**Programmable round wheeled robot car for schools**

**Who and why**
- Education authorities buy by tender for classes aged about 10 to 15.
- Pupils program a small car, watch what it does and see how it works. Electronics and drives must stay in view.
- Technicians repair it with hand tools and expect spares for years.

**Volume**
- 3,000 a year.

**What it does**
- Follows the 19 mm black line on existing floor mats.
- Steers towards a lamp.
- Looks for obstacles over at least 160 degrees ahead, out to 2 m.
- Speaks. The speech function must come off and go on without tools.
- Takes programs through the schools' USB type B leads.

**Size and mass**
- Stores in a tray cell 165 x 145 x 115 mm, whatever position it was left in.
- At most 400 g. It carries no load.

**Driving**
- At least 0.2 m/s on the level.
- Turns round on the spot in a 200 mm wide maze lane.
- Climbs a 1:12 ramp and crosses a 1 mm mat edge.

**Power**
- Two hours' use per charge, at a mean draw of 5 W.
- Recharges within 4 hours, without pupils handling cells.
- Cells certified to IEC 62133.
- One switch stops every drive.

**Environment**
- Dry classrooms, 10 to 35 °C, dusty floors.
- Pupils set it down hard: a 60 g shock on its wheels must not crack a joint or part.

**Our shop and suppliers**
- We assemble, solder and test in house, with printers, a laser cutter and a small mill. Outside firms supply sheet metal, turned, cast, moulded and rubber parts, circuit boards, springs and catalogue components.

The designer's answer:

**What the lane, the ramp and the shock ask for**

I count about 325 g from the parts, of which the battery pack is 92 g. My budget of 280 g only holds with lighter cells, so I state 325 g and use it for loads. That is 3.2 N of weight. A 60 g shock makes it 191 N.

The maze lane settles the steering. A car that steers its front wheels can't turn on the spot. Four driven wheels can, but they scrub sideways and need two more gearmotors where the battery should go. I take two driven wheels and one free support.

**Two decks, and no shell**

A moulded chassis would hide what pupils are meant to see. Circuit boards 1.6 mm thick can be the chassis themselves. One board is too small: battery holder (40 mm), wheel notches (46 mm) and servo (32 mm) use 118 mm of a 130 mm disc's length. Between the motors' inner ends only 44 mm of width is left, and the speech module alone is 35 x 40 mm. A larger disc gains at most 15 mm before it meets the tray's width. So there are two decks, 130 mm across: drives, power and line sensors below, controller and ports above.

Four brass standoffs, 30 mm long, join them at x ±43, y ±39. The wheels reach 42 mm above the floor and the upper deck's underside lies at 46 mm. A 25 mm standoff would put it at 41 mm, into the tyres.

**Wheels and drive**

The N20 gearmotor runs at 120 rpm. A 42 mm tyre then gives π x 0.042 x 2 = 0.26 m/s. A 32 mm tyre would give only 0.20 m/s and lower the line sensors to 2.4 mm above the floor. With the motor lying on the lower deck, the 42 mm tyre leaves them 7.4 mm.

The ramp takes 3.2/12 = 0.27 N, and I allow 0.5 N for the ball dragging in its seat. That is 0.77 N x 21 mm / 2 = 8.1 mN m a wheel, against 20 mN m rated.

The wheel overhangs on the 3 mm shaft, with no bearing of its own. In the shock each wheel takes about 60 N. At the start of the shaft's flat the lever is 5 mm and the section modulus 2.0 mm³, so the stress is about 150 MPa. Mild steel takes that, as it yields at about 235 MPa. Landing on one wheel doubles it to 300 MPa, so the maker must confirm a stronger shaft; the gearbox's plain bush must be tested.

The hub is white ABS, pressed on over three crush ribs, and the flat carries the torque. The natural rubber tyre stretches over the rim and holds itself with two lips. A saddle clamps the motor and covers its gears, so it is moulded in clear ABS: white would hide them. It reaches into the hollow wheel, which keeps the overhang short.

**The third support, and pitching forward**

Only 14.4 mm lies under the lower deck. A swivelling caster would lose part of that to its fork and pivot, and it kicks sideways when the car reverses. A 12 mm steel ball between an acetal cup and seat fits exactly and runs every way. It sits 55.5 mm behind the axle, under the battery.

I put the centre of mass about 21 mm behind the axle, so the ball carries 21/55.5 = 38% of the weight. It lies about 30 mm up, so braking harder than roughly 0.7 g tips the car forward, and rubber may grip that well. A cap nut on a nylon spacer, 2.4 mm above the floor and 23.5 mm ahead of the axle, therefore lands at 6 degrees. The line sensors would land at about 8. At the foot of a 1:12 ramp the floor rises 2.0 mm at the nut, so it still clears by 0.4 mm, from which the tolerances have yet to be taken.

**Looking, following and speaking**

Three fixed sonar pairs would see three directions with gaps between them. One pair on an SG90 servo sweeps 180 degrees. The head weighs about 13 g. Bringing it to 500 degrees/s in 0.05 s takes about 1 mN m, and the servo is rated at 60.

The head board stands in a slot in a small base plate and is soldered there, so both are board laminate. The base plate is screwed to the servo's horn.

The inner line sensors sit at y ±8, just inside the edges of a 19 mm line, so a small drift takes one of them off it. The outer two, at ±22, catch sharp bends. Two sleeved photoresistors, one on either side of the servo, compare the light there. Speech has its own board, which plugs into two socket strips.

**Power that pupils needn't touch**

Two hours at 5 W is 10 Wh. Four 2 Ah nickel AA cells hold 4 x 1.2 x 2 = 9.6 Wh, and their 4.8 V is too low for a simple 5 V supply. Two 18650 cells hold 7.4 x 2 = 14.8 Wh. I buy them as one sleeved pack with protection board, thermistor and keyed plug. It is charged in place at 1 A.

The pack lies across the tail in an open holder of flame-retardant ABS. Two ties go round pack, holder and deck, so they pull on the deck and not on the holder's screws. The slide switch stands on its own upright board and cuts the pack from every drive.

Without a guard, a fall on the tail would land on the pack, and a crushed cell can catch fire. So a removable wall of the same ABS stands behind it, as high as the holder. Its two feet are screwed to the lower deck, whose tail is 83 mm wide to give them room beside the holder. The wall is hollow, 6 mm deep with 1.4 mm skins, which makes it about (6³ - 3.2³)/2.8³ = 8 times as stiff as a solid wall of the same plastic. On a flat floor, the guard and the upper deck's edge keep the floor about 4 mm off the ties.

A full pack gives 8.4 V. The motors are rated at 6 V and may run at up to 9 V, so the software needs to limit their mean voltage only to keep the speed even. A resettable fuse guards each motor against stalling. It holds 0.125 A and the motor draws 0.12 A at rated torque, which is a thin margin and shrinks in a warm room. At 35 °C such a fuse holds about a tenth less, so it may trip at rated torque. The ramp needs only about 40% of that torque, some 0.08 A, which it holds.

**Making it at 3,000 a year**

Hubs, tyres and saddles are needed 6,000 times a year, which repays moulds. All plastic mouldings draw straight, without slides: the saddle's open inner end leans 4 degrees so that the mould's halves can shut on each other there. The tyre is cured on a loose core and peeled off. The boards are etched, routed and reflowed, so holes and odd outlines need no tools of their own. Motors, servo, pack, connectors and screws are bought.

**Cables, assembly and service**

Two ten-way ribbons loop down behind the upper deck and run forward over the pack. The upper deck's rear edge is cut back to x -51.5 to let them pass. The sonar's lead has a loop for the sweep.

The lower deck is built first: leaded parts, holder, caster, skid, motors in their saddles, wheels, pack and ties, guard, standoffs, switch board, the ribbons' lower plugs. The upper deck comes next with its servo already in, then the ribbons' upper plugs, module and head.

To change the pack, a technician takes out the guard's two screws and lifts the guard off, pulls the pack's plug, cuts both ties, lifts the pack 2 mm and draws it out backwards, about 1.5 mm under the ribbons. New ties are needed each time.

**Check against the brief**

- Tray: met. It is 144 x 130 x 102 mm with the head forward, and 154 mm long with the head at its worst angle.
- Mass: about 325 g, met by count; to be weighed.
- Lane: met. The guard's rear corner sweeps a circle of about 182 mm, which leaves 9 mm a side if it turns in the lane's middle.
- Speed: met, 0.26 m/s at the motor's rated speed, or 0.25 if the ball's drag slows it by 6%, against 0.2.
- Ramp: met on torque, with the ball's drag to be tested. With 1.9 N on the wheels, the tyres also need a friction of 0.77/1.9 = 0.4, to be tested with dust.
- Mat edge: the skid clears it by 1.4 mm; the ball's climb is to be tested.
- Line, lamp, speech and 2 m range: provided for, to be tested. The head hangs over the photoresistors and shades them from above; if that hides the lamp, they must move out from under it.
- Sweep: met, 180 degrees.
- Module without tools: met, it pulls off its sockets.
- USB type B: met.
- Run time: met, 14.8/5 = 3.0 h from a new pack.
- Charging: 2 Ah at 1 A plus the slow finish, under 3 h as an estimate; to be tested.
- IEC 62133: to be shown by the pack's certificate.
- One switch: met, it cuts the pack from every drive, and USB feeds none.
- Drives and electronics in view: partly missed. The gears show through the clear saddles, whose grip on motors and nuts is to be tested, but the lower deck's top is seen only from the side. Whether a side view of the lower deck is enough is a question for the buyer.
- Repair: met for hand tools. Screws, plugs and ties come apart, and soldered parts need an iron. Pressed hubs and saddles flatten their crush ribs, so they must be renewed unless tests show that they grip again. Spares for years depend on the suppliers, who must commit to them before release.
- Rooms: the charger works with the pack between 3 and 46 °C. Dust in the ball's cup is to be tested.
- Shock: to be tested. The lower deck's bending strains the solder joints of its chips, and depends on tight standoff screws.

Some weak spots stay open. Without a shell, a fall from a desk lands on bare parts; the buyer must say what has to survive it. The lithium pack must not be one of them, because a crushed cell can catch fire: before release its guard must be proved by drops from desk height. A sharp edge can still reach the pack from above, so the guard needs a roof, which isn't in the model yet. The guard costs about 7 g and leaves 11 mm of length free in the tray. Only 1.0 mm of board is left between the servo's window and each screw hole, and its strength in the shock has to be worked out. There are no encoders, so straight driving depends on matched motors, which must be paired by speed, though the hubs have teeth for an optional one.

design.py (build123d, millimetres) builds the pieces and their assembly, and ends with product, the parts list, where each made piece names the folder of its shop programs. Its other words: bodies: what moves as one, the first standing still; joins: how the copies of a body hold; joints: a tree, each at 0 in the pose drawn; holds_by: the pair that keeps a setting, or hand, or load; stops: copies that meet at the end of a range; rolls: how it runs on the floor; cables: drawn only; order: each copy with the way it comes from, and how far; show: about six seconds of the product at work; along: threaded on before the wire is fixed; yearly: how many are made in a year; spec: the ratings, loads, sizes and flows of such a product; drives: what moves each axis; tools: tool points with their payload. Part 1 of 2:

FILE: design.py
"""Round two-deck teaching robot: two driven wheels, a ball caster and a sonar head on a pan servo.

X points forward, Y to the left and Z up; the origin is on the floor under the centre of the decks.
A board has its underside on z = 0; a part that is soldered to one stands on z = 0 with its pins toward -z.
"""

from math import radians, sin, tan

from build123d import *


UP = (Align.CENTER, Align.CENTER, Align.MIN)
DOWN = (Align.CENTER, Align.CENTER, Align.MAX)
SIDES = (-1, 1)  # right, left
DRAFT = 1  # degrees, on moulded walls
SEAT_DRAFT = 0.6  # on moulded seats and tall walls
SHUT_OFF = 4  # where the halves of a mould shut on each other along the pull
LEAD_IN = 0.4
ROOT_R = 0.4  # in the inside corners of mouldings
CRUSH_RIBS, CRUSH_RIB_D, CRUSH = 3, 0.8, 0.1  # moulded ribs, which what is pressed in flattens by CRUSH

# Wheels
WHEEL_D, WHEEL_W, TRACK = 42, 19, 104
AXLE_X, AXLE_Z = 4.5, WHEEL_D / 2
TYRE_BORE, TYRE_LIP, SIDE_WALL_D = 27.4, 4, 35.4
SHOULDER, CROWN = 1.8, 1  # the blocks are bevelled over SHOULDER, and there lie CROWN below the middle of the tread
TYRE_STRETCH = 0.6  # on the radius of the rim
GROOVES, GROOVE_W, GROOVE_DEPTH, GROOVE_WAVE = 20, 2.5, 1.5, 1.2
RIM_D, RIM_W, HUB_WALL = 35, WHEEL_W - 2 * TYRE_LIP, 1.6
HUB_BOSS_D, HUB_BOSS_L, HUB_BORE, HUB_VENT = 6.2, 9.5, 3.1, 1.8  # the shaft is driven out through the vent
HUB_RIBS, HUB_RIB_T, HUB_RIB_H = 6, 1, 4
HUB_TEETH, HUB_TOOTH_H = 12, 2.5  # for an optional encoder

# N20 gearmotor and its saddle
MOTOR_W, MOTOR_H, GEARBOX_L, CAN_L, GEAR_PLATE = 12, 10, 9, 15, 0.8
SHAFT_D, SHAFT_FLAT, SHAFT_L, MOTOR_BOSS_D = 3, 2.5, 9.3, 3.9
MOTOR_TAG_PITCH, MOTOR_TAG_L = 7, 2
MOTOR_Y = 46  # the gearbox's face
SADDLE_WALL, SADDLE_L, SADDLE_FRONT, SADDLE_PLAY = 1.5, 17, 1.3, 0.15
SIDE_RIBS_Y, ROOF_RIB_PITCH = (10.5, 15.5), 5  # crush ribs centre the motor and press it on the deck
PEG_D, PEG_HOLE, PEG_L, PEG_AT = 1.9, 2, 1.4, (7.6, 2.6)  # two pegs, diagonally from between the ears, aim the saddle on the deck
EAR_PITCH, EAR_D, EAR_H, EAR_BACK = 19, 7.4, 3.8, 13  # the ears lie EAR_BACK behind the gearbox's face
M2_HOLE, M2_NUT_AF, M2_NUT_H, M2_COLLAR_H, WASHER_D, WASHER_T = 2.2, 4, 1.6, 0.6, 5, 0.3
NUT_PLAY, NUT_LEAD_IN = 0.1, 0.2  # at each flat, in a moulded trap
NUT_SEAT = EAR_H - M2_NUT_H

# Decks
BOARD, DECK_D, ROUTER_R = 1.6, 130, 1
STANDOFF_L, STANDOFF_AF, STANDOFF_X, STANDOFF_Y, STANDOFF_THREAD, M3_HOLE = 30, 4.7, 43, 39, 8, 3.2
LOWER_TOP = AXLE_Z - MOTOR_H / 2
LOWER_Z = LOWER_TOP - BOARD
UPPER_Z = LOWER_TOP + STANDOFF_L
UPPER_TOP = UPPER_Z + BOARD
NOTCH_L, NOTCH_Y, NOTCH_R = 46, 41, 3.5
REAR_EDGE_X, RELIEF_ANGLE, RELIEF_R = -51.5, 113, 57  # the upper deck is cut back over the battery
SPARE_D, SPARE_HOLES = 5, [(26.7, 52.5), (33.8, 49)]
BRACKET_D, BRACKET_AT = 2.6, (38.7, 12)  # plated holes beside the servo
SPARE_CASTER_AT = (27, 15)  # plated holes for an optional front caster
STANDOFFS = [(a * STANDOFF_X, s * STANDOFF_Y) for a in (1, -1) for s in SIDES]
SADDLE_SCREWS = [(AXLE_X + a * EAR_PITCH / 2, s * (MOTOR_Y - EAR_BACK)) for s in SIDES for a in SIDES]
SADDLE_PEGS = [(AXLE_X - s * a * PEG_AT[0], s * (MOTOR_Y - EAR_BACK - a * PEG_AT[1])) for s in SIDES for a in SIDES]

# Battery: a pack of two 18650 cells with its protection board and thermistor, tied down in an open holder and charged in place
PACK_W, PACK_H, PACK_L = 37, 19, 68
PACK_WIRE, PACK_LEAD_Y, PACK_LEAD_Z = 1.3, -29, 2.7  # its lead leaves the front flank, so far above the cells' axes
HOLDER_X, HOLDER_W, HOLDER_L, HOLDER_H, HOLDER_WALL, HOLDER_SIDE_H = -51, 40.2, 72, 22.5, 1.4, 5
FLUTE_PITCH, FLUTE_W, FLUTE_DEPTH, FLUTE_Z = 26, 2, 0.3, 17  # in the end walls, from FLUTE_Z up
CRADLE_H, CRADLE_T, CRADLE_PITCH = 3.2, 0.9, 9  # a rib on either side of each tie carries the pack, CRADLE_H above the deck
PAD_D, PAD_H, M2_SINK_D = 7, 1.8, 4.5  # the caster's screws are sunk in pads, well below the pack
TIE_Y, TIE_W, TIE_T, TIE_HEAD = 20, 3.6, 1.2, (6.4, 6.2, 4.6)
TIE_SLOT_L, TIE_SLOT_W = 5, 2.2
TAIL_X, TAIL_W = -68, 83  # the lower deck runs on under the holder, and beside it for the guard's feet
GUARD_PLAY, GUARD_T, GUARD_R, GUARD_CELLS = 0.3, 6, 2.5, 6  # a hollow wall behind the pack
GUARD_FOOT_L, GUARD_FOOT_W, GUARD_FOOT_H = 13, 4.6, 2.4
GUARD_SCREWS = [(HOLDER_X - 11, s * (HOLDER_L / 2 + GUARD_PLAY + GUARD_FOOT_W / 2)) for s in SIDES]
PACK_AXIS = CRADLE_H + PACK_H / 2  # above the lower deck

# Ball caster under the battery
BALL_D, BALL_PLAY, CUP_WALL, CUP_LIP = 12, 0.2, 1.6, 2.8  # the lip ends CUP_LIP under the ball's centre
SEAT_T, SEAT_SPIGOT, SPIGOT_PLAY, CUP_FLANGE = 2, 1.2, 0.15, 1.8
CASTER_PITCH, CASTER_EAR_D = 23, 6
CUP_TOP = LOWER_Z - SEAT_T
CASTER_SCREWS = [(HOLDER_X, s * CASTER_PITCH / 2) for s in SIDES]

# Nose skid: a cap nut on a spacer, 2.4 above the floor. In hard braking it lands at a pitch of 6 degrees; the line sensors would at 8.
SKID_X, SPACER_D, SPACER_L, CAP_NUT_AF, CAP_NUT_HEX, CAP_NUT_D, CAP_NUT_H, CAP_NUT_THREAD = 28, 6, 6, 5.5, 2.4, 5.2, 6, 3.6

# SG90 pan servo
PAN_X, PAN_ANGLE, PAN_RANGE = 43, -3, 180
SERVO_L, SERVO_W, SERVO_UP, SERVO_DOWN, SERVO_AXIS = 22.4, 11.8, 6.8, 15, 5.9
SERVO_EARS, SERVO_EAR_T, SERVO_HOLES, SERVO_PLAY = 32, 2.5, 27.6, 0.5  # the play lets it go into its window tilted, lead first
COLLAR_H, GEAR_COVER_D, SPLINE_D, SPLINE_H, SPLINE_TEETH = 4, 5.6, 4.8, 3, 20
SERVO_LEAD_Z, SERVO_WIRE = -11, 1.1
SERVO_MID = SERVO_L / 2 - SERVO_AXIS
SPLINE_TOP = SERVO_UP + COLLAR_H + SPLINE_H
HORN_REACH, HORN_T, HORN_HUB_D, HORN_HUB_H, HORN_WEB, HORN_SCREW_Y = 18, 1.5, 7, 3.8, 1.2, 12
HORN_TOP = UPPER_TOP + SPLINE_TOP + HORN_WEB
SERVO_SCREWS = [(PAN_X + SERVO_MID + s * SERVO_HOLES / 2, 0) for s in SIDES]

# Sonar head; the head board is drawn with y up from the top of its base plate
BASE_BACK, BASE_STEP, BASE_FRONT, BASE_W, BASE_NOSE_W, BASE_R, BASE_BORE = -10.5, 7, 13.5, 34.4, 21, 2.5, 6.5
BASE_SLOT_X, BASE_SLOT_Y, BASE_SLOT_L, BASE_SLOT_W = -7.3, 10.5, 9, 2.4
HEAD_FACE_X, TONGUE_W, TONGUE_PLAY = 10, 9, 0.3  # the neck's shoulders stand on the base plate
HEAD_NECK = [(6.4, 0), (7, 2), (6, 4.6), (5.8, 7), (6.6, 9.6)]
HEAD_CHEEK = [(16.5, 7.8), (28, 14), (31.6, 21), (31.7, 30.4)]
HEAD_BROW = [(6.3, 37.8), (3.4, 35.4), (1.4, 32.4)]
EYE_PITCH, EYE_Y = 33, 22
CAN_D, CAN_H, MESH_D, MESH_PITCH, CAN_PIN_PITCH = 16.2, 12, 13, 1, 10

# Connectors and leaded parts
PITCH, PIN, PIN_TAIL, PIN_MATING, BAR, SOCKET_H, TALL_SOCKET_H = 2.54, 0.64, 2.9, 6, 2.5, 8.5, 12.2
RECEPTACLE_W, RECEPTACLE_SET = 1.2, 1.5  # a socket's box contacts end so far under its mouth
PIN_GRIP = 0.04  # a contact is so much narrower than the pin that it takes
ANGLE_RISE = 1.5  # of an angled header's pins, above its bar
BOX_W, BOX_L, BOX_H, BOX_FLOOR, BOX_KEY = 8.9, 20.3, 9, 2.4, 4.5  # DIN 41651 box header, 2 x 5
PLUG_W, PLUG_L, PLUG_CAP, PLUG_H = 6.1, 17.6, 12.6, 16
RIBBON_WAYS, RIBBON_PITCH, RIBBON_T, RIBBON_Z, RIBBON_EXIT_X = 10, 1.27, 0.9, 9.6, 2
UPPER_BOX_X, LOWER_BOX_X, BOX_Y = -46.2, -19.5, 21
USB_X, USB_L, USB_W, USB_H = -38.5, 16, 12, 10.6  # USB type B socket
PH_PITCH, PH_W, PH_H, PH_WALL, PH_FLOOR, PH_PLUG_H, PH_PIN, PH_OFFSET = 2, 4.5, 6, 0.5, 1.2, 7.6, 0.5, -0.55  # JST PH
XH_PITCH, XH_W, XH_H, XH_WALL, XH_FLOOR, XH_PLUG_H, XH_PIN, XH_OFFSET = 2.5, 5.75, 7, 0.8, 2, 9.8, 0.64, -0.5  # JST XH
PH = (PH_PITCH, PH_W, PH_H, PH_WALL, PH_FLOOR, PH_PLUG_H, PH_PIN, PH_OFFSET)
XH = (XH_PITCH, XH_W, XH_H, XH_WALL, XH_FLOOR, XH_PLUG_H, XH_PIN, XH_OFFSET)
JACK_W, JACK_H, JACK_L, JACK_BLOCK, JACK_FRONT, JACK_AXIS = 9, 11, 14.5, 3.5, 13.7, 6.5  # DC socket 5.5 x 2.1
JACK_MOUTH, JACK_DEEP, JACK_PIN, JACK_TAB, JACK_ANGLE = 6.4, 9.5, 2, (2.4, 0.4, 3.5), 120  # its mouth lies on the lower deck's rim, JACK_ANGLE from the front
LAMP_D, LAMP_L, LAMP_REACH, LAMP_Z, LEAD = 5, 8.6, 3.7, 3.9, 0.5
LAMPS = [(45.5, -30.5), (54, 0), (45.5, 30.5)]
LINE_SENSORS = [(49, -22), (55.5, -8), (55.5, 8), (49, 22)]  # under the deck
LINE_L, LINE_W, LINE_H = 10.2, 5.8, 7  # TCRT5000
LDR_AT, LDR_D, SLEEVE_D, SLEEVE_H = (57.5, 15), 5, 5.9, 4.8
TRIMMER_X, TRIMMER_W, TRIMMER_H = 39, 6.8, 4.8  # set from the front with an angled driver, under the servo
CRYSTAL_L, CRYSTAL_W, CRYSTAL_H, CRYSTAL_BASE = 11.4, 4.7, 4, 0.7  # HC-49/SMD
SPEAKER_AT, SPEAKER_D, SPEAKER_H, SPEAKER_GASKET = (28.5, 28), 20, 4, 0.5
GRILLE_D, GRILLE_R, GRILLE_HOLES = 2, 4.5, 6
WIRE = 0.9

# Plug-in speech module and switch board
MODULE_AT, MODULE_W, MODULE_L, MODULE_R = (-0.5, -41.5), 35, 40, 3
MODULE_ROWS_X = 15.4  # either side of its middle
RADIO_AT, RADIO_L, RADIO_W, RADIO_T = (-3.5, -14.3), 11, 9, 0.9
RADIO_NOTCH_Y = -0.8  # from its middle: there the shield ends, and the aerial's clear area begins
SWITCH_SOCKET_AT = (-33.2, -46.8)
SWITCH_BOARD_W, SWITCH_BOARD_H, SWITCH_BOARD_Z = 16.6, 24, 20.5
SWITCH_TAB_W = 4  # a tab in the upper deck takes the thumb's force off the board's pins
SWITCH_TAB_AT = (SWITCH_SOCKET_AT[0] - (BAR + BOARD) / 2, SWITCH_SOCKET_AT[1] + (SWITCH_BOARD_W - SWITCH_TAB_W) / 2)
SWITCH_AT, SWITCH_L, SWITCH_W, SWITCH_H = (1.6, 13.4), 12.7, 6.9, 7
LEVER_L, LEVER_W, LEVER_H, LEVER_TRAVEL = 4, 3, 4, 4


def row(ways, pitch=PITCH, hole=1.0):
    """Pins along y, pin 1 at +y: x, y and the hole in the board."""
    return [(0, ((ways - 1) / 2 - k) * pitch, hole) for k in range(ways)]


def on_top(x, y, turn=0):
    return Location((x, y, BOARD), (0, 0, turn))


def under(x, y, turn=0):
    return Location((x, y, 0), (180, 0, turn))


def spots(pins, z=0):
    return [(x, y, z) for x, y, _ in pins]


BOX_PINS = [(s * PITCH / 2, y, hole) for _, y, hole in row(5) for s in SIDES]
USB_PINS = [(-1.5, -1.25, 0.9), (-1.5, 1.25, 0.9), (-3.5, 1.25, 0.9), (-3.5, -1.25, 0.9)]
USB_LEGS = [(-6.2, s * (USB_W / 2 - 0.15), 2.3) for s in SIDES]
PH2_PINS, PH3_PINS, PH4_PINS, XH3_PINS = row(2, PH_PITCH, 0.8), row(3, PH_PITCH, 0.8), row(4, PH_PITCH, 0.8), row(3, XH_PITCH, 1.1)
JACK_PINS = [(0, 0, 2.7), (0, -6, 2.7), (4.7, -3, 2.7)]  # centre pin, sleeve, switch
LAMP_PINS, LDR_PINS, CAN_PINS = row(2, hole=0.9), row(2, 3.4, 0.8), row(2, CAN_PIN_PITCH, 1.2)
LINE_PINS = [(-1.27, -2.75, 1.0), (1.27, -2.75, 1.0), (1.27, 2.75, 1.0), (-1.27, 2.75, 1.0)]  # collector, emitter, cathode, anode
LINE_CLIPS, LINE_KEY = [(s * 1.9, 0, 2.5) for s in SIDES], [(2.45, -4.65, 1.0)]
TRIMMER_PINS = [(0, PITCH, 0.8), (-PITCH, 0, 0.8), (0, -PITCH, 0.8)]
SWITCH_PINS = [(k * 4.7, 0, 1.6) for k in (-1, 0, 1)]

# What is soldered into each board: reference, its pins, its seat
LOWER_PARTS = {
    "J1": (BOX_PINS, on_top(LOWER_BOX_X, -BOX_Y)),  # right ribbon
    "J2": (BOX_PINS, on_top(LOWER_BOX_X, BOX_Y)),  # left ribbon
    "J3": (row(6), on_top(*SWITCH_SOCKET_AT)),  # switch board
    "J4": (PH2_PINS, on_top(AXLE_X, -8, 90)),  # right motor
    "J5": (PH2_PINS, on_top(AXLE_X, 8, -90)),  # left motor
    "J6": (PH2_PINS, on_top(15, 16)),  # loudspeaker
    "J7": (XH3_PINS, on_top(-26.5, -44)),  # battery pack
    "J8": (JACK_PINS, Rot(0, 0, JACK_ANGLE) * on_top(DECK_D / 2 - JACK_FRONT, 0, 90)),  # charging adapter
    "RV1": (TRIMMER_PINS, on_top(TRIMMER_X, 0)),
    **{f"D{k + 1}": (LAMP_PINS, on_top(*at)) for k, at in enumerate(LAMPS)},
    **{f"U{k + 11}": (LINE_PINS + LINE_CLIPS + LINE_KEY, under(*at)) for k, at in enumerate(LINE_SENSORS)},
}
UPPER_PARTS = {
    "J1": (BOX_PINS, on_top(UPPER_BOX_X, -BOX_Y)),  # right ribbon
    "J2": (BOX_PINS, on_top(UPPER_BOX_X, BOX_Y)),  # left ribbon
    "J3": (USB_PINS + USB_LEGS, on_top(USB_X, 0)),
    "J4": (row(6), on_top(MODULE_AT[0] + MODULE_ROWS_X, MODULE_AT[1])),
    "J5": (row(12), on_top(MODULE_AT[0] - MODULE_ROWS_X, MODULE_AT[1] - PITCH / 2)),
    "J6": (row(4), on_top(-27.8, 23)),  # serial port
    "J7": (PH4_PINS, on_top(-27, 36.5)),  # sensor port
    "J8": (PH4_PINS, on_top(16, 27, -45)),  # sonar
    "J9": (PH3_PINS, under(28, 27, 90)),  # servo
    **{f"R{k + 21}": (LDR_PINS, on_top(LDR_AT[0], s * LDR_AT[1])) for k, s in enumerate(SIDES)},
    "Y1": ([], on_top(1, 16.5)),
    "Y2": ([], on_top(-28.5, 7.5)),
}
MODULE_PARTS = {
    "J1": (row(6), under(MODULE_ROWS_X, 0, 180)),
    "J2": (row(12), under(-MODULE_ROWS_X, -PITCH / 2, 180)),
    "Y1": ([], on_top(-9.8, 2.5, 90)),
    "A1": ([], on_top(*RADIO_AT)),
}
HEAD_PARTS = {
    "J1": (PH4_PINS, on_top(0, 16, 90)),
    **{reference: (CAN_PINS, under(s * EYE_PITCH / 2, EYE_Y, 90)) for reference, s in zip(("MK1", "LS1"), SIDES)},  # receiver, sender
}
SWITCH_PARTS = {
    "J1": (row(6), under(0, LOWER_TOP + SOCKET_H + BAR + ANGLE_RISE - SWITCH_BOARD_Z, 90)),
    "SW1": (SWITCH_PINS, on_top(*SWITCH_AT)),
}


def pin_holes(parts):
    """Every hole that the leaded parts of a board need: x, y, diameter."""
    return [((p := (seat * Pos(x, y)).position).X, p.Y, d) for pins, seat in parts.values() for x, y, d in pins]


def hole_sketch(holes):
    with BuildSketch() as sketch:
        for d in sorted({d for _, _, d in holes}):
            with Locations(*[(x, y) for x, y, size in holes if size == d]):
                Circle(d / 2)
    return sketch.sketch


def tongue_slot(wide):
    """For a tongue of board that lies along y, with room for the router at its ends."""
    with BuildSketch() as slot:
        RectangleRounded(BOARD + TONGUE_PLAY, wide + TONGUE_PLAY + 1, 0.5)
    return slot.sketch


def corners_at(sketch, test):
    return [v for v in sketch.vertices() if test(v.X, abs(v.Y))]


# ---------------------------------------------------------------- circuit boards


def make_lower_deck():
    with BuildPart() as deck:
        with BuildSketch() as outline:
            Circle(DECK_D / 2)
            with Locations((TAIL_X / 2, 0)):
                RectangleRounded(-TAIL_X, TAIL_W, NOTCH_R)
            with Locations(*[(AXLE_X, s * (NOTCH_Y + WHEEL_D / 2)) for s in SIDES]):
                RectangleRounded(NOTCH_L, WHEEL_D, ROUTER_R, mode=Mode.SUBTRACT)
            fillet(corners_at(outline, lambda x, y: y > NOTCH_Y + 2 * ROUTER_R and abs(abs(x - AXLE_X) - NOTCH_L / 2) < 0.01), NOTCH_R)
            fillet(corners_at(outline, lambda x, y: abs(y - TAIL_W / 2) < 0.01 and x > TAIL_X + 2 * NOTCH_R), NOTCH_R)
            with Locations(*[(HOLDER_X + (PACK_W + TIE_T) / 2, s * TIE_Y) for s in SIDES]):
                RectangleRounded(TIE_SLOT_W, TIE_SLOT_L, ROUTER_R / 2, mode=Mode.SUBTRACT)
            with Locations(SPEAKER_AT):
                Circle(GRILLE_D / 2, mode=Mode.SUBTRACT)
                with PolarLocations(GRILLE_R, GRILLE_HOLES):
                    Circle(GRILLE_D / 2, mode=Mode.SUBTRACT)
        extrude(amount=BOARD)
        holes = [(x, y, M3_HOLE) for x, y in STANDOFFS + [(SKID_X, 0)]] + [(x, y, M2_HOLE) for x, y in SADDLE_SCREWS + CASTER_SCREWS + GUARD_SCREWS]
        holes += [(x, y, PEG_HOLE) for x, y in SADDLE_PEGS] + [(SPARE_CASTER_AT[0], s * SPARE_CASTER_AT[1], BRACKET_D) for s in SIDES]
        extrude(hole_sketch(holes + pin_holes(LOWER_PARTS)), BOARD, mode=Mode.SUBTRACT)
    return deck.part


def make_upper_deck():
    slot = tongue_slot(SWITCH_TAB_W)
    with BuildPart() as deck:
        with BuildSketch() as outline:
            Circle(DECK_D / 2)
            with Locations((REAR_EDGE_X, 0)):
                Rectangle(DECK_D, DECK_D, align=(Align.MAX, Align.CENTER), mode=Mode.SUBTRACT)
            for side, across in ((-1, Align.MAX), (1, Align.MIN)):
                with Locations(Rot(0, 0, side * RELIEF_ANGLE) * Pos(RELIEF_R, 0)):
                    Rectangle(DECK_D / 2, DECK_D / 2, align=(Align.MIN, across), mode=Mode.SUBTRACT)
            fillet(corners_at(outline, lambda x, y: x < 0 and y > 1), ROUTER_R)
            with Locations((PAN_X + SERVO_MID, 0)):
                RectangleRounded(SERVO_L + 2 * SERVO_PLAY, SERVO_W + 2 * SERVO_PLAY, ROUTER_R, mode=Mode.SUBTRACT)
            with Locations(SWITCH_TAB_AT):
                add(slot, mode=Mode.SUBTRACT)
        extrude(amount=BOARD)
        holes = [(x, y, M3_HOLE) for x, y in STANDOFFS] + [(x, y, M2_HOLE) for x, y in SERVO_SCREWS]
        holes += [(x, s * y, SPARE_D) for x, y in SPARE_HOLES for s in SIDES] + [(BRACKET_AT[0], s * BRACKET_AT[1], BRACKET_D) for s in SIDES]
        extrude(hole_sketch(holes + pin_holes(UPPER_PARTS)), BOARD, mode=Mode.SUBTRACT)
    return deck.part


def make_speech_module():
    with BuildPart() as module:
        with BuildSketch():
            RectangleRounded(MODULE_W, MODULE_L, MODULE_R)
        extrude(amount=BOARD)
        extrude(hole_sketch(pin_holes(MODULE_PARTS)), BOARD, mode=Mode.SUBTRACT)
    return module.part


def make_switch_board():
    with BuildPart() as board:
        with BuildSketch() as outline:
            Rectangle(SWITCH_BOARD_W, SWITCH_BOARD_H, align=(Align.CENTER, Align.MIN))
            with Locations((-SWITCH_BOARD_W / 2, 0)):
                Rectangle(SWITCH_TAB_W, UPPER_TOP - SWITCH_BOARD_Z, align=(Align.MIN, Align.MIN))
            fillet(outline.vertices(), ROUTER_R)
        extrude(amount=BOARD)
        extrude(hole_sketch(pin_holes(SWITCH_PARTS)), BOARD, mode=Mode.SUBTRACT)
    return board.part


def make_head_board():
    with BuildPart() as head:
        with BuildSketch() as outline:
            with BuildLine():
                Polyline((0, -BOARD), (TONGUE_W / 2, -BOARD), (TONGUE_W / 2, 0), HEAD_NECK[0])
                ThreePointArc(*HEAD_NECK[:3])
                ThreePointArc(*HEAD_NECK[2:])
                ThreePointArc(HEAD_NECK[-1], *HEAD_CHEEK[:2])
                ThreePointArc(*HEAD_CHEEK[1:])
                Line(HEAD_CHEEK[-1], HEAD_BROW[0])
                ThreePointArc(*HEAD_BROW)
                Line(HEAD_BROW[-1], (0, HEAD_BROW[-1][1]))
                mirror(about=Plane.YZ)
            make_face()
            fillet([v for v in outline.vertices() if (abs(v.X), v.Y) in (HEAD_NECK[-1], HEAD_BROW[-1])], ROUTER_R)
        extrude(amount=BOARD, dir=(0, 0, 1))
        extrude(hole_sketch(pin_holes(HEAD_PARTS)), BOARD, mode=Mode.SUBTRACT)
    return head.part


def make_head_base():
    slot = tongue_slot(TONGUE_W)
    with BuildPart() as base:
        with BuildSketch() as outline:
            with Locations((BASE_BACK, 0)):
                Rectangle(BASE_STEP - BASE_BACK, BASE_W, align=(Align.MIN, Align.CENTER))
                Rectangle(BASE_FRONT - BASE_BACK, BASE_NOSE_W, align=(Align.MIN, Align.CENTER))
            fillet(outline.vertices(), BASE_R)
            with Locations((HEAD_FACE_X - BOARD / 2, 0)):
                add(slot, mode=Mode.SUBTRACT)
            with Locations(*[(BASE_SLOT_X, s * BASE_SLOT_Y) for s in SIDES]):
                SlotOverall(BASE_SLOT_L, BASE_SLOT_W, rotation=90, mode=Mode.SUBTRACT)
        extrude(amount=BOARD)
        extrude(hole_sketch([(0, 0, BASE_BORE)] + [(0, s * HORN_SCREW_Y, M2_HOLE) for s in SIDES]), BOARD, mode=Mode.SUBTRACT)
    return base.part


# ---------------------------------------------------------------- moulded pieces


def make_tyre():
    """About z, with the outer side at +z."""
    half, top, side, bed = WHEEL_W / 2, WHEEL_D / 2, SIDE_WALL_D / 2, RIM_D / 2 - TYRE_STRETCH
    run_out = side + 0.1  # the grooves end at the side wall's rim
    with BuildPart() as groove:
        with BuildSketch(Plane.YZ.offset(side - 1)):
            with BuildLine():
                for edge in (-GROOVE_W / 2, GROOVE_W / 2):
                    for s in SIDES:
                        ThreePointArc((edge, 0), (edge + s * GROOVE_WAVE, s * (half + 0.5) / 2), (edge, s * (half + 0.5)))
                for s in SIDES:
                    Line((-GROOVE_W / 2, s * (half + 0.5)), (GROOVE_W / 2, s * (half + 0.5)))
            make_face()
        extrude(amount=top - side + 2, dir=(1, 0, 0))
        with BuildSketch(Plane.XZ):
            with BuildLine():
                ThreePointArc((run_out, -half), (top - GROOVE_DEPTH, 0), (run_out, half))
                Polyline((run_out, half), (run_out, WHEEL_W), (0, WHEEL_W), (0, -WHEEL_W), (run_out, -WHEEL_W), (run_out, -half))
            make_face()
        revolve(axis=Axis.Z, mode=Mode.SUBTRACT)
    with BuildPart() as tyre:
        with BuildSketch(Plane.XZ) as section:
            with BuildLine():
                ThreePointArc((top - CROWN, SHOULDER - half), (top, 0), (top - CROWN, half - SHOULDER))
                for s in SIDES:
                    Polyline((top - CROWN, s * (half - SHOULDER)), (side, s * half), (TYRE_BORE / 2, s * half), (TYRE_BORE / 2, s * RIM_W / 2), (bed, s * RIM_W / 2))
                Line((bed, -RIM_W / 2), (bed, RIM_W / 2))
            make_face()
            fillet([v for v in section.vertices() if v.X < bed - 1], 0.5)
            fillet([v for v in section.vertices() if v.X > side + 1], 2)
        revolve(axis=Axis.Z)
        with PolarLocations(0, GROOVES, start_angle=180 / GROOVES):
            add(groove.part, mode=Mode.SUBTRACT)
    return tyre.part


def make_hub():
    """About z, in the tyre's frame: the web is on the outer side, and the motor reaches into the drum."""
    face, under_web, slope = RIM_W / 2, RIM_W / 2 - HUB_WALL, tan(radians(DRAFT))

    def ring(outer, inner, end):
        lean = (under_web - end) * slope
        return [(outer, under_web), (outer - lean, end), (inner + lean, end), (inner, under_web)]

    with BuildPart() as hub:
        with BuildSketch(Plane.XZ) as section:
            with BuildLine():
                Polyline((0, face), (RIM_D / 2, face), *ring(RIM_D / 2, RIM_D / 2 - HUB_WALL, -face), *ring(TYRE_BORE / 2, TYRE_BORE / 2 - HUB_WALL, -WHEEL_W / 2),
                         (HUB_BOSS_D / 2, under_web), (HUB_BOSS_D / 2 - HUB_BOSS_L * slope, face - HUB_BOSS_L), (0, face - HUB_BOSS_L), close=True)
            make_face()
            fillet([v for v in section.vertices() if abs(v.Y - under_web) < 0.01 and v.X < RIM_D / 2 - 1], ROOT_R)
        revolve(axis=Axis.Z)
        with BuildSketch(Plane.XY.offset(under_web)):
            with PolarLocations(HUB_BOSS_D / 2 - 0.5, HUB_RIBS):
                Rectangle((TYRE_BORE - HUB_BOSS_D - HUB_WALL) / 2 + 0.5, HUB_RIB_T, align=(Align.MIN, Align.CENTER))
        extrude(amount=-HUB_RIB_H, taper=DRAFT)
        with BuildSketch(Plane.XY.offset(-WHEEL_W / 2)):
            with PolarLocations((TYRE_BORE - HUB_WALL) / 2, HUB_TEETH):
                Rectangle(2 * HUB_WALL, TYRE_BORE * sin(radians(90 / HUB_TEETH)))
        extrude(amount=HUB_TOOTH_H, taper=3, mode=Mode.SUBTRACT)
        with BuildSketch(Plane.XY.offset(MOTOR_Y + SHAFT_L - TRACK / 2)):  # for the N20's 3 mm D shaft, which stops on the bore's floor
            Circle(HUB_BORE / 2)
            with Locations((0, SHAFT_FLAT - SHAFT_D / 2)):
                Rectangle(HUB_BORE, HUB_BORE, align=(Align.CENTER, Align.MIN), mode=Mode.SUBTRACT)
            with PolarLocations((SHAFT_D + CRUSH_RIB_D) / 2 - CRUSH, CRUSH_RIBS, start_angle=-90):
                Circle(CRUSH_RIB_D / 2, mode=Mode.SUBTRACT)
        extrude(amount=-HUB_BOSS_L, mode=Mode.SUBTRACT)
        Cylinder(HUB_VENT / 2, RIM_W, mode=Mode.SUBTRACT)
        with Locations((0, 0, face - HUB_BOSS_L)):
            Cone(SHAFT_D / 2 + LEAD_IN, SHAFT_D / 2 - 2 * LEAD_IN, 3 * LEAD_IN, align=UP, mode=Mode.SUBTRACT)
    return hub.part


def saddle_room():
    """The hollow of the saddle: the motor's bed, less its crush ribs and two stops behind the gearbox's front plate, and the slot for its boss."""
    high, half, axis, slot = MOTOR_H + SADDLE_PLAY, MOTOR_W / 2 + SADDLE_PLAY, MOTOR_H / 2, MOTOR_BOSS_D / 2 + 0.2
    lean = high * tan(radians(SEAT_DRAFT))
    with BuildPart() as room:
        with BuildSketch(Plane.XY.offset(high)):
            with Locations((0, -SADDLE_PLAY)):
                Rectangle(2 * half, SADDLE_L + 1, align=(Align.CENTER, Align.MIN))
            with Locations(*[(s * half, GEAR_PLATE + SADDLE_PLAY + 0.6) for s in SIDES]):
                Rectangle(1.2, 1.2, mode=Mode.SUBTRACT)
        extrude(amount=-high, taper=-SEAT_DRAFT)
        with Locations(*[(s * ((MOTOR_W + CRUSH_RIB_D) / 2 - CRUSH), y, axis) for s in SIDES for y in SIDE_RIBS_Y]):
            Cone(CRUSH_RIB_D / 2 - lean, CRUSH_RIB_D / 2 + lean, 2 * high, mode=Mode.SUBTRACT)
        with BuildSketch(Plane.XZ.offset(1)):
            with Locations(*[(s * ROOF_RIB_PITCH / 2, MOTOR_H + CRUSH_RIB_D / 2 - CRUSH) for s in SIDES]):
                Circle(CRUSH_RIB_D / 2)
        extrude(amount=-SADDLE_L - 2, mode=Mode.SUBTRACT)
        with BuildSketch():  # lead-in
            with Locations((0, -SADDLE_PLAY - LEAD_IN)):
                Rectangle(2 * (half + LEAD_IN), SADDLE_L + 2, align=(Align.CENTER, Align.MIN))
        extrude(amount=2.5 * LEAD_IN, taper=45)
        with BuildSketch(Plane.XZ.offset(-0.5)):
            with Locations((0, axis)):
                Circle(slot)
            Polygon((-slot - 5 * lean, 0), (slot + 5 * lean, 0), (slot, axis), (-slot, axis), align=None)
        extrude(amount=SADDLE_FRONT + 1.5)
    return room.part


def saddle_end(y, side):
    """A plane that stands on the deck at y, faces along side * y and leans in by SHUT_OFF."""
    return Plane((0, y, 0), z_dir=(0, side, tan(radians(SHUT_OFF))))


def make_saddle():
    """Its foot and ears seat on the deck at z = 0; the gearbox's face lies on y = 0, the motor toward +y."""
    high, ears = MOTOR_H + SADDLE_PLAY + SADDLE_WALL, [(s * EAR_PITCH / 2, EAR_BACK) for s in SIDES]
    with BuildPart() as saddle:
        with BuildSketch():
            with Locations((0, -SADDLE_FRONT)):
                Rectangle(MOTOR_W + 2 * (SADDLE_PLAY + SADDLE_WALL + 0.1), SADDLE_L + SADDLE_FRONT, align=(Align.CENTER, Align.MIN))
        extrude(amount=high, taper=SEAT_DRAFT)
        split(bisect_by=saddle_end(SADDLE_L, 1), keep=Keep.BOTTOM)  # the open inner end leans
        fillet([e for e in saddle.edges() if e.bounding_box().size.Z > high / 2], 0.8)
        fillet(saddle.edges().group_by(Axis.Z)[-1], 0.5)
        with BuildSketch():
            with Locations((0, EAR_BACK)):
                SlotCenterToCenter(EAR_PITCH, EAR_D)
        extrude(amount=EAR_H, taper=DRAFT)
        with Locations(*[(s * PEG_AT[0], EAR_BACK + s * PEG_AT[1]) for s in SIDES]):
            Cylinder(PEG_D / 2, PEG_L, align=DOWN)
        chamfer(saddle.edges().group_by(Axis.Z)[0], LEAD_IN)
        add(saddle_room(), mode=Mode.SUBTRACT)
        with BuildSketch(Plane.XY.offset(NUT_SEAT)):  # the nuts are pressed in between crush ribs, and stay there
            with Locations(*ears):
                RegularPolygon(M2_NUT_AF / 2 + NUT_PLAY, 6, major_radius=False, rotation=30)
                with PolarLocations((M2_NUT_AF + CRUSH_RIB_D) / 2 - CRUSH, CRUSH_RIBS):
                    Circle(CRUSH_RIB_D / 2, mode=Mode.SUBTRACT)
        extrude(amount=M2_NUT_H, mode=Mode.SUBTRACT)
        for reach, taper in ((high, -SEAT_DRAFT), (-2.5 * NUT_LEAD_IN, 45)):
            with BuildSketch(Plane.XY.offset(EAR_H)):
                with Locations(*ears):
                    RegularPolygon(M2_NUT_AF / 2 + NUT_PLAY + NUT_LEAD_IN, 6, major_radius=False, rotation=30)
            extrude(amount=reach, taper=taper, mode=Mode.SUBTRACT)
        with Locations(*ears):
            Cylinder(M2_HOLE / 2, NUT_SEAT, align=UP, mode=Mode.SUBTRACT)
    return saddle.part


def make_battery_holder():
    """Stands on the deck at z = 0; the cells lie along y."""
    with BuildPart() as cradles:
        with BuildSketch(Plane.XY.offset(HOLDER_WALL)):
            with GridLocations(0, 2 * TIE_Y, 1, 2), GridLocations(0, CRADLE_PITCH, 1, 2):
                Rectangle(HOLDER_W - HOLDER_WALL, CRADLE_T)
        extrude(amount=HOLDER_SIDE_H - HOLDER_WALL, taper=SEAT_DRAFT)
        with BuildSketch(Plane.XZ):
            with Locations((0, PACK_AXIS)):
                SlotOverall(PACK_W, PACK_H)
        extrude(amount=PACK_L / 2, both=True, mode=Mode.SUBTRACT)
    with BuildPart() as holder:
        with BuildSketch():
            RectangleRounded(HOLDER_W, HOLDER_L, HOLDER_WALL)
        extrude(amount=HOLDER_H, taper=SEAT_DRAFT)
        with BuildSketch(Plane.XY.offset(HOLDER_WALL)):
            RectangleRounded(HOLDER_W - 2 * HOLDER_WALL, HOLDER_L - 2 * HOLDER_WALL, 0.5)
        extrude(amount=HOLDER_H, taper=-SEAT_DRAFT, mode=Mode.SUBTRACT)
        fillet([e for e in holder.edges() if abs(e.bounding_box().max.Z - HOLDER_WALL) < 0.01], ROOT_R)
        with BuildSketch(Plane.YZ) as scoop:  # low sides: the pack passes out backward, under the ribbons
            with Locations((0, HOLDER_SIDE_H)):
                Trapezoid(HOLDER_L - 2 * HOLDER_WALL - 0.6, HOLDER_H - HOLDER_SIDE_H, 91, align=(Align.CENTER, Align.MIN))
            fillet(scoop.vertices().group_by(Axis.Y)[0], ROOT_R)
        extrude(amount=HOLDER_W, both=True, mode=Mode.SUBTRACT)
        add(cradles.part)
        roots = holder.edges().filter_by(Axis.X).group_by(Axis.Z)[1]
        fillet([e for e in roots if abs(e.center().Y) < TIE_Y + CRADLE_PITCH], CRADLE_T / 3)
        with BuildSketch():  # notches for the ties
            with GridLocations(PACK_W + TIE_SLOT_L, 2 * TIE_Y, 2, 2):
                RectangleRounded(TIE_SLOT_L, TIE_SLOT_L, ROOT_R)
        extrude(amount=HOLDER_SIDE_H, taper=-DRAFT, mode=Mode.SUBTRACT)
        with BuildSketch(Plane.XY.offset(FLUTE_Z)):
            with GridLocations(FLUTE_PITCH, HOLDER_L - 2 * FLUTE_Z * tan(radians(SEAT_DRAFT)), 2, 2):
                Rectangle(FLUTE_W, 2 * FLUTE_DEPTH)
        extrude(amount=HOLDER_H - FLUTE_Z, taper=-SEAT_DRAFT, mode=Mode.SUBTRACT)
        with Locations((0, 0, PAD_H)), GridLocations(0, CASTER_PITCH, 1, 2):
            Cylinder(PAD_D / 2, PAD_H, align=DOWN)
            CounterSinkHole(M2_HOLE / 2, M2_SINK_D / 2, counter_sink_angle=90)
    return holder.part


def make_battery_guard():
    """In the holder's frame: a hollow wall behind the pack, open below, with a foot on the deck on either side of the holder."""
    near, cell = -HOLDER_W / 2 - GUARD_PLAY, (TAIL_W - HOLDER_WALL) / GUARD_CELLS
    with BuildPart() as guard:
        with BuildSketch() as outline:
            with Locations((near, 0)):
                Rectangle(GUARD_T, TAIL_W, align=(Align.MAX, Align.CENTER))
            fillet(outline.vertices().group_by(Axis.X)[0], GUARD_R)
        extrude(amount=HOLDER_H, taper=SEAT_DRAFT)
        with BuildSketch():
            with Locations((near - GUARD_T / 2, 0)), GridLocations(0, cell, 1, GUARD_CELLS):
                RectangleRounded(GUARD_T - 2 * HOLDER_WALL, cell - HOLDER_WALL, 0.5)
        extrude(amount=HOLDER_H - HOLDER_WALL, taper=SEAT_DRAFT, mode=Mode.SUBTRACT)
        with BuildSketch():
            with Locations(*[(near - 1, y) for _, y in GUARD_SCREWS]):
                Rectangle(GUARD_FOOT_L, GUARD_FOOT_W, align=(Align.MIN, Align.CENTER))
        extrude(amount=GUARD_FOOT_H, taper=DRAFT)
        with Locations(*[(x - HOLDER_X, y) for x, y in GUARD_SCREWS]):
            Cylinder(M2_HOLE / 2, GUARD_FOOT_H, align=UP, mode=Mode.SUBTRACT)
    return guard.part


def cup_bore():
    """The ball's room in the caster cup, about the ball's centre."""
    r, top = BALL_D / 2 + BALL_PLAY, CUP_TOP - BALL_D / 2
    with BuildPart() as bore:
        with BuildSketch(Plane.XZ):
            with BuildLine():
                RadiusArc(((r**2 - CUP_LIP**2) ** 0.5, -CUP_LIP), (r, 0), -r)
                wide = r + top * tan(radians(SEAT_DRAFT))
                Polyline((r, 0), (wide, top - LEAD_IN), (wide + LEAD_IN, top), (0, top), (0, -CUP_LIP), ((r**2 - CUP_LIP**2) ** 0.5, -CUP_LIP))
            make_face()
        revolve(axis=Axis.Z)
    return bore.part


def caster_flange():
    with BuildSketch() as flange:
        Circle(BALL_D / 2 + BALL_PLAY + CUP_WALL + 2 * ROOT_R)
        SlotCenterToCenter(CASTER_PITCH, CASTER_EAR_D, rotation=90)
        fillet([v for v in flange.vertices() if 1 < abs(v.Y) < CASTER_PITCH / 2 - 1], 2)
    return flange.sketch


def make_caster_cup():
    """About the ball's centre."""
    top, outer = CUP_TOP - BALL_D / 2, BALL_D / 2 + BALL_PLAY + CUP_WALL
    flange = caster_flange().moved(Pos(0, 0, top))
    with BuildPart() as cup:
        extrude(flange, -CUP_FLANGE)
        with Locations((0, 0, top)):
            Cone(outer - 0.2, outer + 0.1, top + CUP_LIP, align=DOWN)
        fillet([e for e in cup.edges().filter_by(GeomType.CIRCLE) if e.is_closed and abs(e.arc_center.Z - top + CUP_FLANGE) < 0.01], ROOT_R)
        chamfer(cup.edges().group_by(Axis.Z)[0], 0.6)
        with Locations(*[(0, s * CASTER_PITCH / 2, top) for s in SIDES]):
            Cylinder(M2_HOLE / 2, CUP_FLANGE, align=DOWN, mode=Mode.SUBTRACT)
        add(cup_bore(), mode=Mode.SUBTRACT)
    return cup.part


def make_caster_seat():
    """About the ball's centre; the ball runs in the dimple of its spigot."""
    low = CUP_TOP - BALL_D / 2
    flange = caster_flange().moved(Pos(0, 0, low))
    with BuildPart() as seat:
        extrude(flange, SEAT_T)
        with Locations((0, 0, low)):
            Cylinder(BALL_D / 2 + BALL_PLAY - SPIGOT_PLAY, SEAT_SPIGOT, align=DOWN)
        chamfer(seat.edges().group_by(Axis.Z)[0], LEAD_IN)
        with Locations((0, 0, -BALL_PLAY)):
            Sphere(BALL_D / 2 + BALL_PLAY, rotation=(0, 90, 0), mode=Mode.SUBTRACT)
        with Locations(*[(0, s * CASTER_PITCH / 2, low) for s in SIDES]):
            Cylinder(M2_HOLE / 2, SEAT_T, align=UP, mode=Mode.SUBTRACT)
    return seat.part


# ---------------------------------------------------------------- bought drives


def make_motor():
    """The gearbox's face lies on z = 0, and the shaft points to +z."""
    end = -GEARBOX_L - CAN_L
    with BuildPart() as motor:
        with BuildSketch(Plane.XY.offset(-GEARBOX_L)):
            Circle(MOTOR_W / 2)
            Rectangle(MOTOR_W + 1, MOTOR_H, mode=Mode.INTERSECT)
        extrude(amount=-CAN_L)
        with Locations((0, 0, end)):
            Cylinder(2.5, 1.2, align=DOWN)  # rear bush
            with GridLocations(MOTOR_TAG_PITCH, 0, 2, 1):
                Box(0.3, 1.5, MOTOR_TAG_L, align=DOWN)
    return motor.part


def make_gearbox():
    with BuildPart() as gearbox:
        for z in (0, -5, GEAR_PLATE - GEARBOX_L):
            with BuildSketch(Plane.XY.offset(z)):
                RectangleRounded(MOTOR_W, MOTOR_H, 0.5)
            extrude(amount=-GEAR_PLATE)
        with Locations((4.1, -3.4), (-4.1, 3.4)):
            Cylinder(1.1, GEARBOX_L, align=DOWN)  # posts
        with Locations((3.9, 2.4), (-3.9, -2.4)):
            Cylinder(0.8, GEARBOX_L, align=DOWN)  # pinion shafts
        with Locations((2.9, 2.4, -6.2), (-2.9, -2.4, -7.1), (-3.2, -2.6, -3.6)):
            Cylinder(2.1, 0.7, align=DOWN)  # idler wheels
        Cylinder(MOTOR_BOSS_D / 2, 0.6, align=UP)
        Cylinder(SHAFT_D / 2 + 0.03, 12, mode=Mode.SUBTRACT)
        with GridLocations(9, 0, 2, 1):
            Cylinder(0.8, GEAR_PLATE, align=DOWN, mode=Mode.SUBTRACT)  # M1.6
    return gearbox.part


def make_motor_shaft():
    with BuildPart() as shaft:
        with Locations((0, 0, SHAFT_L)):
            Cylinder(SHAFT_D / 2, SHAFT_L + 5.7, align=DOWN)
        chamfer(shaft.edges().group_by(Axis.Z)[-1], 0.3)
        with Locations((0, SHAFT_FLAT - SHAFT_D / 2, 1)):
            Box(SHAFT_D, SHAFT_D, SHAFT_L, align=(Align.CENTER, Align.MIN, Align.MIN), mode=Mode.SUBTRACT)
        with BuildSketch(Plane.XY.offset(-GEAR_PLATE - 0.05)):  # output wheel
            Circle(3.2)
            with PolarLocations(3.3, 34):
                Rectangle(0.7, 0.3)
        extrude(amount=-2)
    return shaft.part


def make_servo():
    """The ears stand on z = 0; the output turns about z, and the long end of the case points to +x."""
    with BuildPart() as case:
        with BuildSketch(Plane.XY.offset(-SERVO_DOWN)):
            with Locations((SERVO_MID, 0)):
                RectangleRounded(SERVO_L, SERVO_W, 1)
        extrude(amount=SERVO_DOWN + SERVO_UP)
        fillet(case.edges().group_by(Axis.Z)[-1] + case.edges().group_by(Axis.Z)[0], 0.4)
        with BuildSketch(Plane.XY.offset(SERVO_LEAD_Z), Plane.XY.offset(SERVO_EAR_T + 0.3)):  # seams of floor and lid
            with Locations((SERVO_MID, 0)):
                Rectangle(SERVO_L + 1, SERVO_W + 1)
                RectangleRounded(SERVO_L - 0.3, SERVO_W - 0.3, 0.9, mode=Mode.SUBTRACT)
        extrude(amount=0.2, mode=Mode.SUBTRACT)
        with BuildSketch():
            with Locations((SERVO_MID, 0)):
                RectangleRounded(SERVO_EARS, SERVO_W, 1)
                with GridLocations(SERVO_HOLES, 0, 2, 1):
                    Circle(M2_HOLE / 2, mode=Mode.SUBTRACT)
                with GridLocations(SERVO_EARS, 0, 2, 1):
                    Rectangle(SERVO_EARS - SERVO_HOLES, 0.8, mode=Mode.SUBTRACT)
        extrude(amount=SERVO_EAR_T)
        with BuildSketch(Plane.XY.offset(SERVO_UP)):
            Circle(SERVO_W / 2 - 0.45)
            with Locations((SERVO_W / 2, 0)):
                Circle(GEAR_COVER_D / 2)
        extrude(amount=COLLAR_H)
        fillet(case.edges().group_by(Axis.Z)[-1], 0.3)
        with Locations((0, 0, SERVO_UP + COLLAR_H)):
            Cylinder(SPLINE_D / 2 + 0.05, COLLAR_H, align=DOWN, mode=Mode.SUBTRACT)
        with Locations((-SERVO_AXIS, 0, SERVO_LEAD_Z)):
            Box(2, 3 * SERVO_WIRE + 0.6, SERVO_WIRE + 0.6, mode=Mode.SUBTRACT)  # the lead's outlet
    return case.part


def spline_section():
    with BuildSketch() as section:
        Circle(SPLINE_D / 2)
        with PolarLocations(SPLINE_D / 2, SPLINE_TEETH):
            Rectangle(0.4, 0.3, mode=Mode.SUBTRACT)
    return section.sketch


def make_servo_output():
    spline = spline_section().moved(Pos(0, 0, SPLINE_TOP))
    with BuildPart() as output:
        with Locations((0, 0, SERVO_UP + 0.05)):
            Cylinder(SPLINE_D / 2, COLLAR_H, align=UP)
        extrude(spline, -SPLINE_H)
        with Locations((0, 0, SPLINE_TOP)):
            Cylinder(1, 5, align=DOWN, mode=Mode.SUBTRACT)  # M2
    return output.part


def make_horn():
    """Its top lies on z = 0, its arms along y."""
    spline = spline_section().moved(Pos(0, 0, -HORN_WEB))
    with BuildPart() as horn:
        with BuildSketch():
            tip = HORN_REACH - 2
            Polygon((-HORN_HUB_D / 2 + 0.3, 0), (-2, -tip), (2, -tip), (HORN_HUB_D / 2 - 0.3, 0), (2, tip), (-2, tip), align=None)
            with GridLocations(0, 2 * tip, 1, 2):
                Circle(2)
            with GridLocations(0, 2 * HORN_SCREW_Y, 1, 2):
                Circle(M2_HOLE / 2, mode=Mode.SUBTRACT)  # two of its holes are drilled out for M2
            with Locations(*[(0, s * y) for s in SIDES for y in (6, 8.5, 15.5)]):
                Circle(0.5, mode=Mode.SUBTRACT)
        extrude(amount=-HORN_T)
        Cylinder(HORN_HUB_D / 2, HORN_HUB_H, align=DOWN)
        extrude(spline, -SPLINE_H, mode=Mode.SUBTRACT)
        Cylinder(M2_HOLE / 2, HORN_WEB, align=DOWN, mode=Mode.SUBTRACT)
    return horn.part


# ---------------------------------------------------------------- bought connectors


def posts(pins, low, high, size=PIN):
    """Square pins at these places, from z = low to high."""
    with BuildPart() as made:
        with Locations(*spots(pins, low)):
            Box(size, size, high - low, align=UP)
    return made.part


def make_box_header_pins():
    return posts(BOX_PINS, -PIN_TAIL, BOX_FLOOR + PIN_MATING)


def make_box_header():
    pins = make_box_header_pins()
    with BuildPart() as header:
        Box(BOX_W, BOX_L, BOX_H, align=UP)
        with Locations((0, 0, BOX_FLOOR)):
            Box(PLUG_W + 0.2, PLUG_L + 0.2, BOX_H, align=UP, mode=Mode.SUBTRACT)
        chamfer(header.faces().sort_by(Axis.Z)[-1].inner_wires()[0].edges(), LEAD_IN)
        with Locations((-BOX_W / 2, 0, BOX_FLOOR)):
            Box(BOX_W / 2, BOX_KEY, BOX_H, align=UP, mode=Mode.SUBTRACT)  # key slot
        with GridLocations(0, BOX_L, 1, 2):
            Box(3.2, 1.6, 6.5, align=UP, mode=Mode.SUBTRACT)  # latch recesses
        add(pins, mode=Mode.SUBTRACT)
    return header.part


def make_ribbon_end():
    """The end of a ribbon: pierced in its plug, folded back over the cap and held by the strain relief."""
    back, top = -PLUG_W / 2, PLUG_CAP + RIBBON_T
    with BuildPart() as end:
        with BuildSketch(Plane.XZ) as fold:
            Polygon((PLUG_W / 2 + 0.2, RIBBON_Z - RIBBON_T / 2), (PLUG_W / 2 + 0.2, RIBBON_Z + RIBBON_T / 2), (back, RIBBON_Z + RIBBON_T / 2), (back, PLUG_CAP), (RIBBON_EXIT_X + RIBBON_PITCH / 2, PLUG_CAP),
                    (RIBBON_EXIT_X + RIBBON_PITCH / 2, top), (back - RIBBON_T, top), (back - RIBBON_T, RIBBON_Z - RIBBON_T / 2), align=None)
            fillet(fold.vertices().group_by(Axis.X)[0], RIBBON_T)
        extrude(amount=RIBBON_WAYS * RIBBON_PITCH / 2, both=True)
        with Locations((PLUG_W / 2 + 0.2, 0, RIBBON_Z)):
            with GridLocations(0, RIBBON_PITCH, 1, RIBBON_WAYS - 1):
                Box(0.4, 0.3, RIBBON_T, mode=Mode.SUBTRACT)
    return end.part


def make_ribbon_plug():
    """In its header's frame."""
    pins, wide = posts(BOX_PINS, 0, BOX_FLOOR + PIN_MATING, PIN - PIN_GRIP), RIBBON_WAYS * RIBBON_PITCH
    with BuildPart() as plug:
        with Locations((0, 0, BOX_FLOOR)):
            Box(PLUG_W, PLUG_L, PLUG_H - BOX_FLOOR, align=UP)
        with Locations((-PLUG_W / 2, 0, BOX_FLOOR)):
            Box(1.6, BOX_KEY - 0.6, 6, align=UP)  # key
        with Locations((0, 0, RIBBON_Z)):
            Box(PLUG_W, wide, RIBBON_T, mode=Mode.SUBTRACT)
        with Locations((0, 0, PLUG_CAP)):
            Box(PLUG_W, wide + 0.4, RIBBON_T, align=UP, mode=Mode.SUBTRACT)
            Box(PLUG_W, wide + 0.4, PLUG_H, align=(Align.MIN, Align.CENTER, Align.MIN), mode=Mode.SUBTRACT)  # the strain relief is open in front
        with BuildSketch(Plane.XY.offset(PLUG_CAP)):  # seam between cap and strain relief
            Rectangle(PLUG_W + 1, PLUG_L + 1)
            Rectangle(PLUG_W - 0.4, PLUG_L - 0.4, mode=Mode.SUBTRACT)
        extrude(amount=0.2, mode=Mode.SUBTRACT)
        add(pins, mode=Mode.SUBTRACT)
    return plug.part


def socket_contacts(ways, high=SOCKET_H):
    """Each a solder tail with a box that takes the pin."""
    with BuildPart() as contacts:
        with Locations(*spots(row(ways))):
            Box(PIN, PIN, PIN_TAIL, align=DOWN)
            Box(RECEPTACLE_W, RECEPTACLE_W, high - RECEPTACLE_SET, align=UP)
        with Locations(*spots(row(ways), high)):
            Box(PIN - PIN_GRIP, PIN - PIN_GRIP, PIN_MATING + 0.5, align=DOWN, mode=Mode.SUBTRACT)
    return contacts.part

def socket_strip(ways, high=SOCKET_H):
    with BuildPart() as strip:
        Box(BAR, ways * PITCH, high, align=UP)
        with Locations(*spots(row(ways))):
            Box(RECEPTACLE_W - PIN_GRIP, RECEPTACLE_W - PIN_GRIP, high - RECEPTACLE_SET, align=UP, mode=Mode.SUBTRACT)
        with BuildSketch(Plane.XY.offset(high)):
            with Locations(*spots(row(ways))):
                Rectangle(PIN + 0.1, PIN + 0.1)
        extrude(amount=-PIN_MATING - 0.5, mode=Mode.SUBTRACT)
        with BuildSketch(Plane.XY.offset(high)):
            with Locations(*spots(row(ways))):
                Rectangle(PIN + 2 * LEAD_IN, PIN + 2 * LEAD_IN)
        extrude(amount=-LEAD_IN, taper=45, mode=Mode.SUBTRACT)
    return strip.part


def make_short_socket():
    return socket_strip(6)


def make_short_socket_tails():
    return socket_contacts(6)


def make_long_socket():
    return socket_strip(12)


def make_long_socket_tails():
    return socket_contacts(12)


def make_tall_socket():
    return socket_strip(4, TALL_SOCKET_H)


def make_tall_socket_tails():
    return socket_contacts(4, TALL_SOCKET_H)


def header_bar(ways):
    with BuildPart() as bar:
        with BuildSketch():
            with Locations(*spots(row(ways))):
                Rectangle(BAR, PITCH)
            with GridLocations(BAR, PITCH, 2, ways + 1):
                Rectangle(0.5, 0.5, rotation=45, mode=Mode.SUBTRACT)  # breaking notches
            with Locations(*spots(row(ways))):
                Rectangle(PIN, PIN, mode=Mode.SUBTRACT)
        extrude(amount=BAR)
    return bar.part


def make_short_header():
    return header_bar(6)


def make_short_header_pins():
    return posts(row(6), -PIN_TAIL, BAR + PIN_MATING)


def make_long_header():
    return header_bar(12)


def make_long_header_pins():
    return posts(row(12), -PIN_TAIL, BAR + PIN_MATING)


def make_angled_header():
    """In its socket's frame: the bar lies on z = 0, and the tails point to -x."""
    return header_bar(6)


def make_angled_header_pins():
    with BuildPart() as pins:
        with Locations(*spots(row(6), -PIN_MATING)):
            Box(PIN, PIN, PIN_MATING + BAR + ANGLE_RISE + PIN / 2, align=UP)
        with Locations(*spots(row(6), BAR + ANGLE_RISE)):
            Box(BAR / 2 + PIN_TAIL, PIN, PIN, align=(Align.MAX, Align.CENTER, Align.CENTER))
    return pins.part


def jst_pins(ways, series=PH, grip=0):
    pitch, _, high, _, _, _, pin, _ = series
    return posts(row(ways, pitch), -PIN_TAIL, high - 0.7, pin - grip)


def jst_socket(ways, series=PH):
    pitch, wide, high, wall, floor, _, _, offset = series
    long, pins = (ways + 1) * pitch - 0.1, jst_pins(ways, series)
    with BuildPart() as socket:
        with Locations((offset, 0, 0)):
            Box(wide, long, high, align=UP)
        with Locations((offset, 0, floor)):
            Box(wide - 2 * wall, long - 2 * wall, high, align=UP, mode=Mode.SUBTRACT)
        with Locations((offset - wide / 2, 0, floor + 1)):
            Box(wide / 2, long - 4.8, high, align=UP, mode=Mode.SUBTRACT)  # key slot
        with Locations((offset + wide / 2, 0, 0)):
            with GridLocations(0, pitch, 1, ways):
                Box(1, 0.9, 0.9, align=UP, mode=Mode.SUBTRACT)
        add(pins, mode=Mode.SUBTRACT)
    return socket.part


def jst_plug(ways, series=PH):
    """In its socket's frame."""
    pitch, wide, high, wall, floor, top, _, offset = series
    long, pins = (ways + 1) * pitch - 0.1, jst_pins(ways, series, PIN_GRIP)
    with BuildPart() as plug:
        with Locations((offset, 0, floor)):
            Box(wide - 2 * wall - 0.1, long - 2 * wall - 0.1, high - floor, align=UP)
        with Locations((offset, 0, high)):
            Box(wide, long, top - high, align=UP)
        with Locations((offset - wide / 2 + wall, 0, floor + 1.2)):
            Box(2 * wall, long - 5, high - floor - 1, align=UP)  # key
        add(pins, mode=Mode.SUBTRACT)
        with Locations(*spots(row(ways, pitch), top)):
            Box(0.65 * pitch, 0.65 * pitch, 1, align=DOWN, mode=Mode.SUBTRACT)
    return plug.part


def make_two_way_socket():
    return jst_socket(2)


def make_two_way_socket_pins():
    return jst_pins(2)


def make_two_way_plug():
    return jst_plug(2)


def make_servo_header():
    return jst_socket(3)


def make_servo_header_pins():
    return jst_pins(3)


def make_servo_plug():
    return jst_plug(3)


def make_four_way_socket():
    return jst_socket(4)


def make_four_way_socket_pins():
    return jst_pins(4)


def make_four_way_plug():
    return jst_plug(4)


def make_pack_socket():
    return jst_socket(3, XH)


def make_pack_socket_pins():
    return jst_pins(3, XH)


def make_pack_plug():
    return jst_plug(3, XH)


def make_charging_socket():
    """Its centre pin's terminal lies on the origin; the plug enters from -y."""
    wide, thick, long = JACK_TAB
    with BuildPart() as socket:
        with BuildSketch(Plane.XZ.offset(JACK_FRONT)):
            Rectangle(JACK_W, JACK_AXIS, align=(Align.CENTER, Align.MIN))
            with Locations((0, JACK_AXIS)):
                Circle(0.9 * (JACK_H - JACK_AXIS))
        extrude(amount=-JACK_L)
        with Locations((0, JACK_BLOCK / 2 - JACK_FRONT)):
            Box(JACK_W, JACK_BLOCK, JACK_H, align=UP)
        with Locations(Plane.XZ.offset(JACK_FRONT)), Locations((0, JACK_AXIS)):
            Cylinder(JACK_MOUTH / 2, JACK_DEEP, align=DOWN, mode=Mode.SUBTRACT)
        with Locations(*spots(JACK_PINS[2:])):
            Box(2 * thick, wide, 2 * long, mode=Mode.SUBTRACT)  # room for the switch's terminal
    return socket.part


def make_charging_socket_contacts():
    wide, thick, long = JACK_TAB
    with BuildPart() as contacts:
        with Locations(Plane.XZ.offset(JACK_FRONT - JACK_DEEP)), Locations((0, JACK_AXIS)):
            Cylinder(JACK_PIN / 2, JACK_DEEP - 1, align=UP)
        fillet(contacts.edges().group_by(Axis.Y)[0], 0.6)
        with Locations(*spots(JACK_PINS[:2])):
            Box(wide, thick, long, align=DOWN)
        with Locations(*spots(JACK_PINS[2:])):
            Box(thick, wide, 2 * long)
    return contacts.part
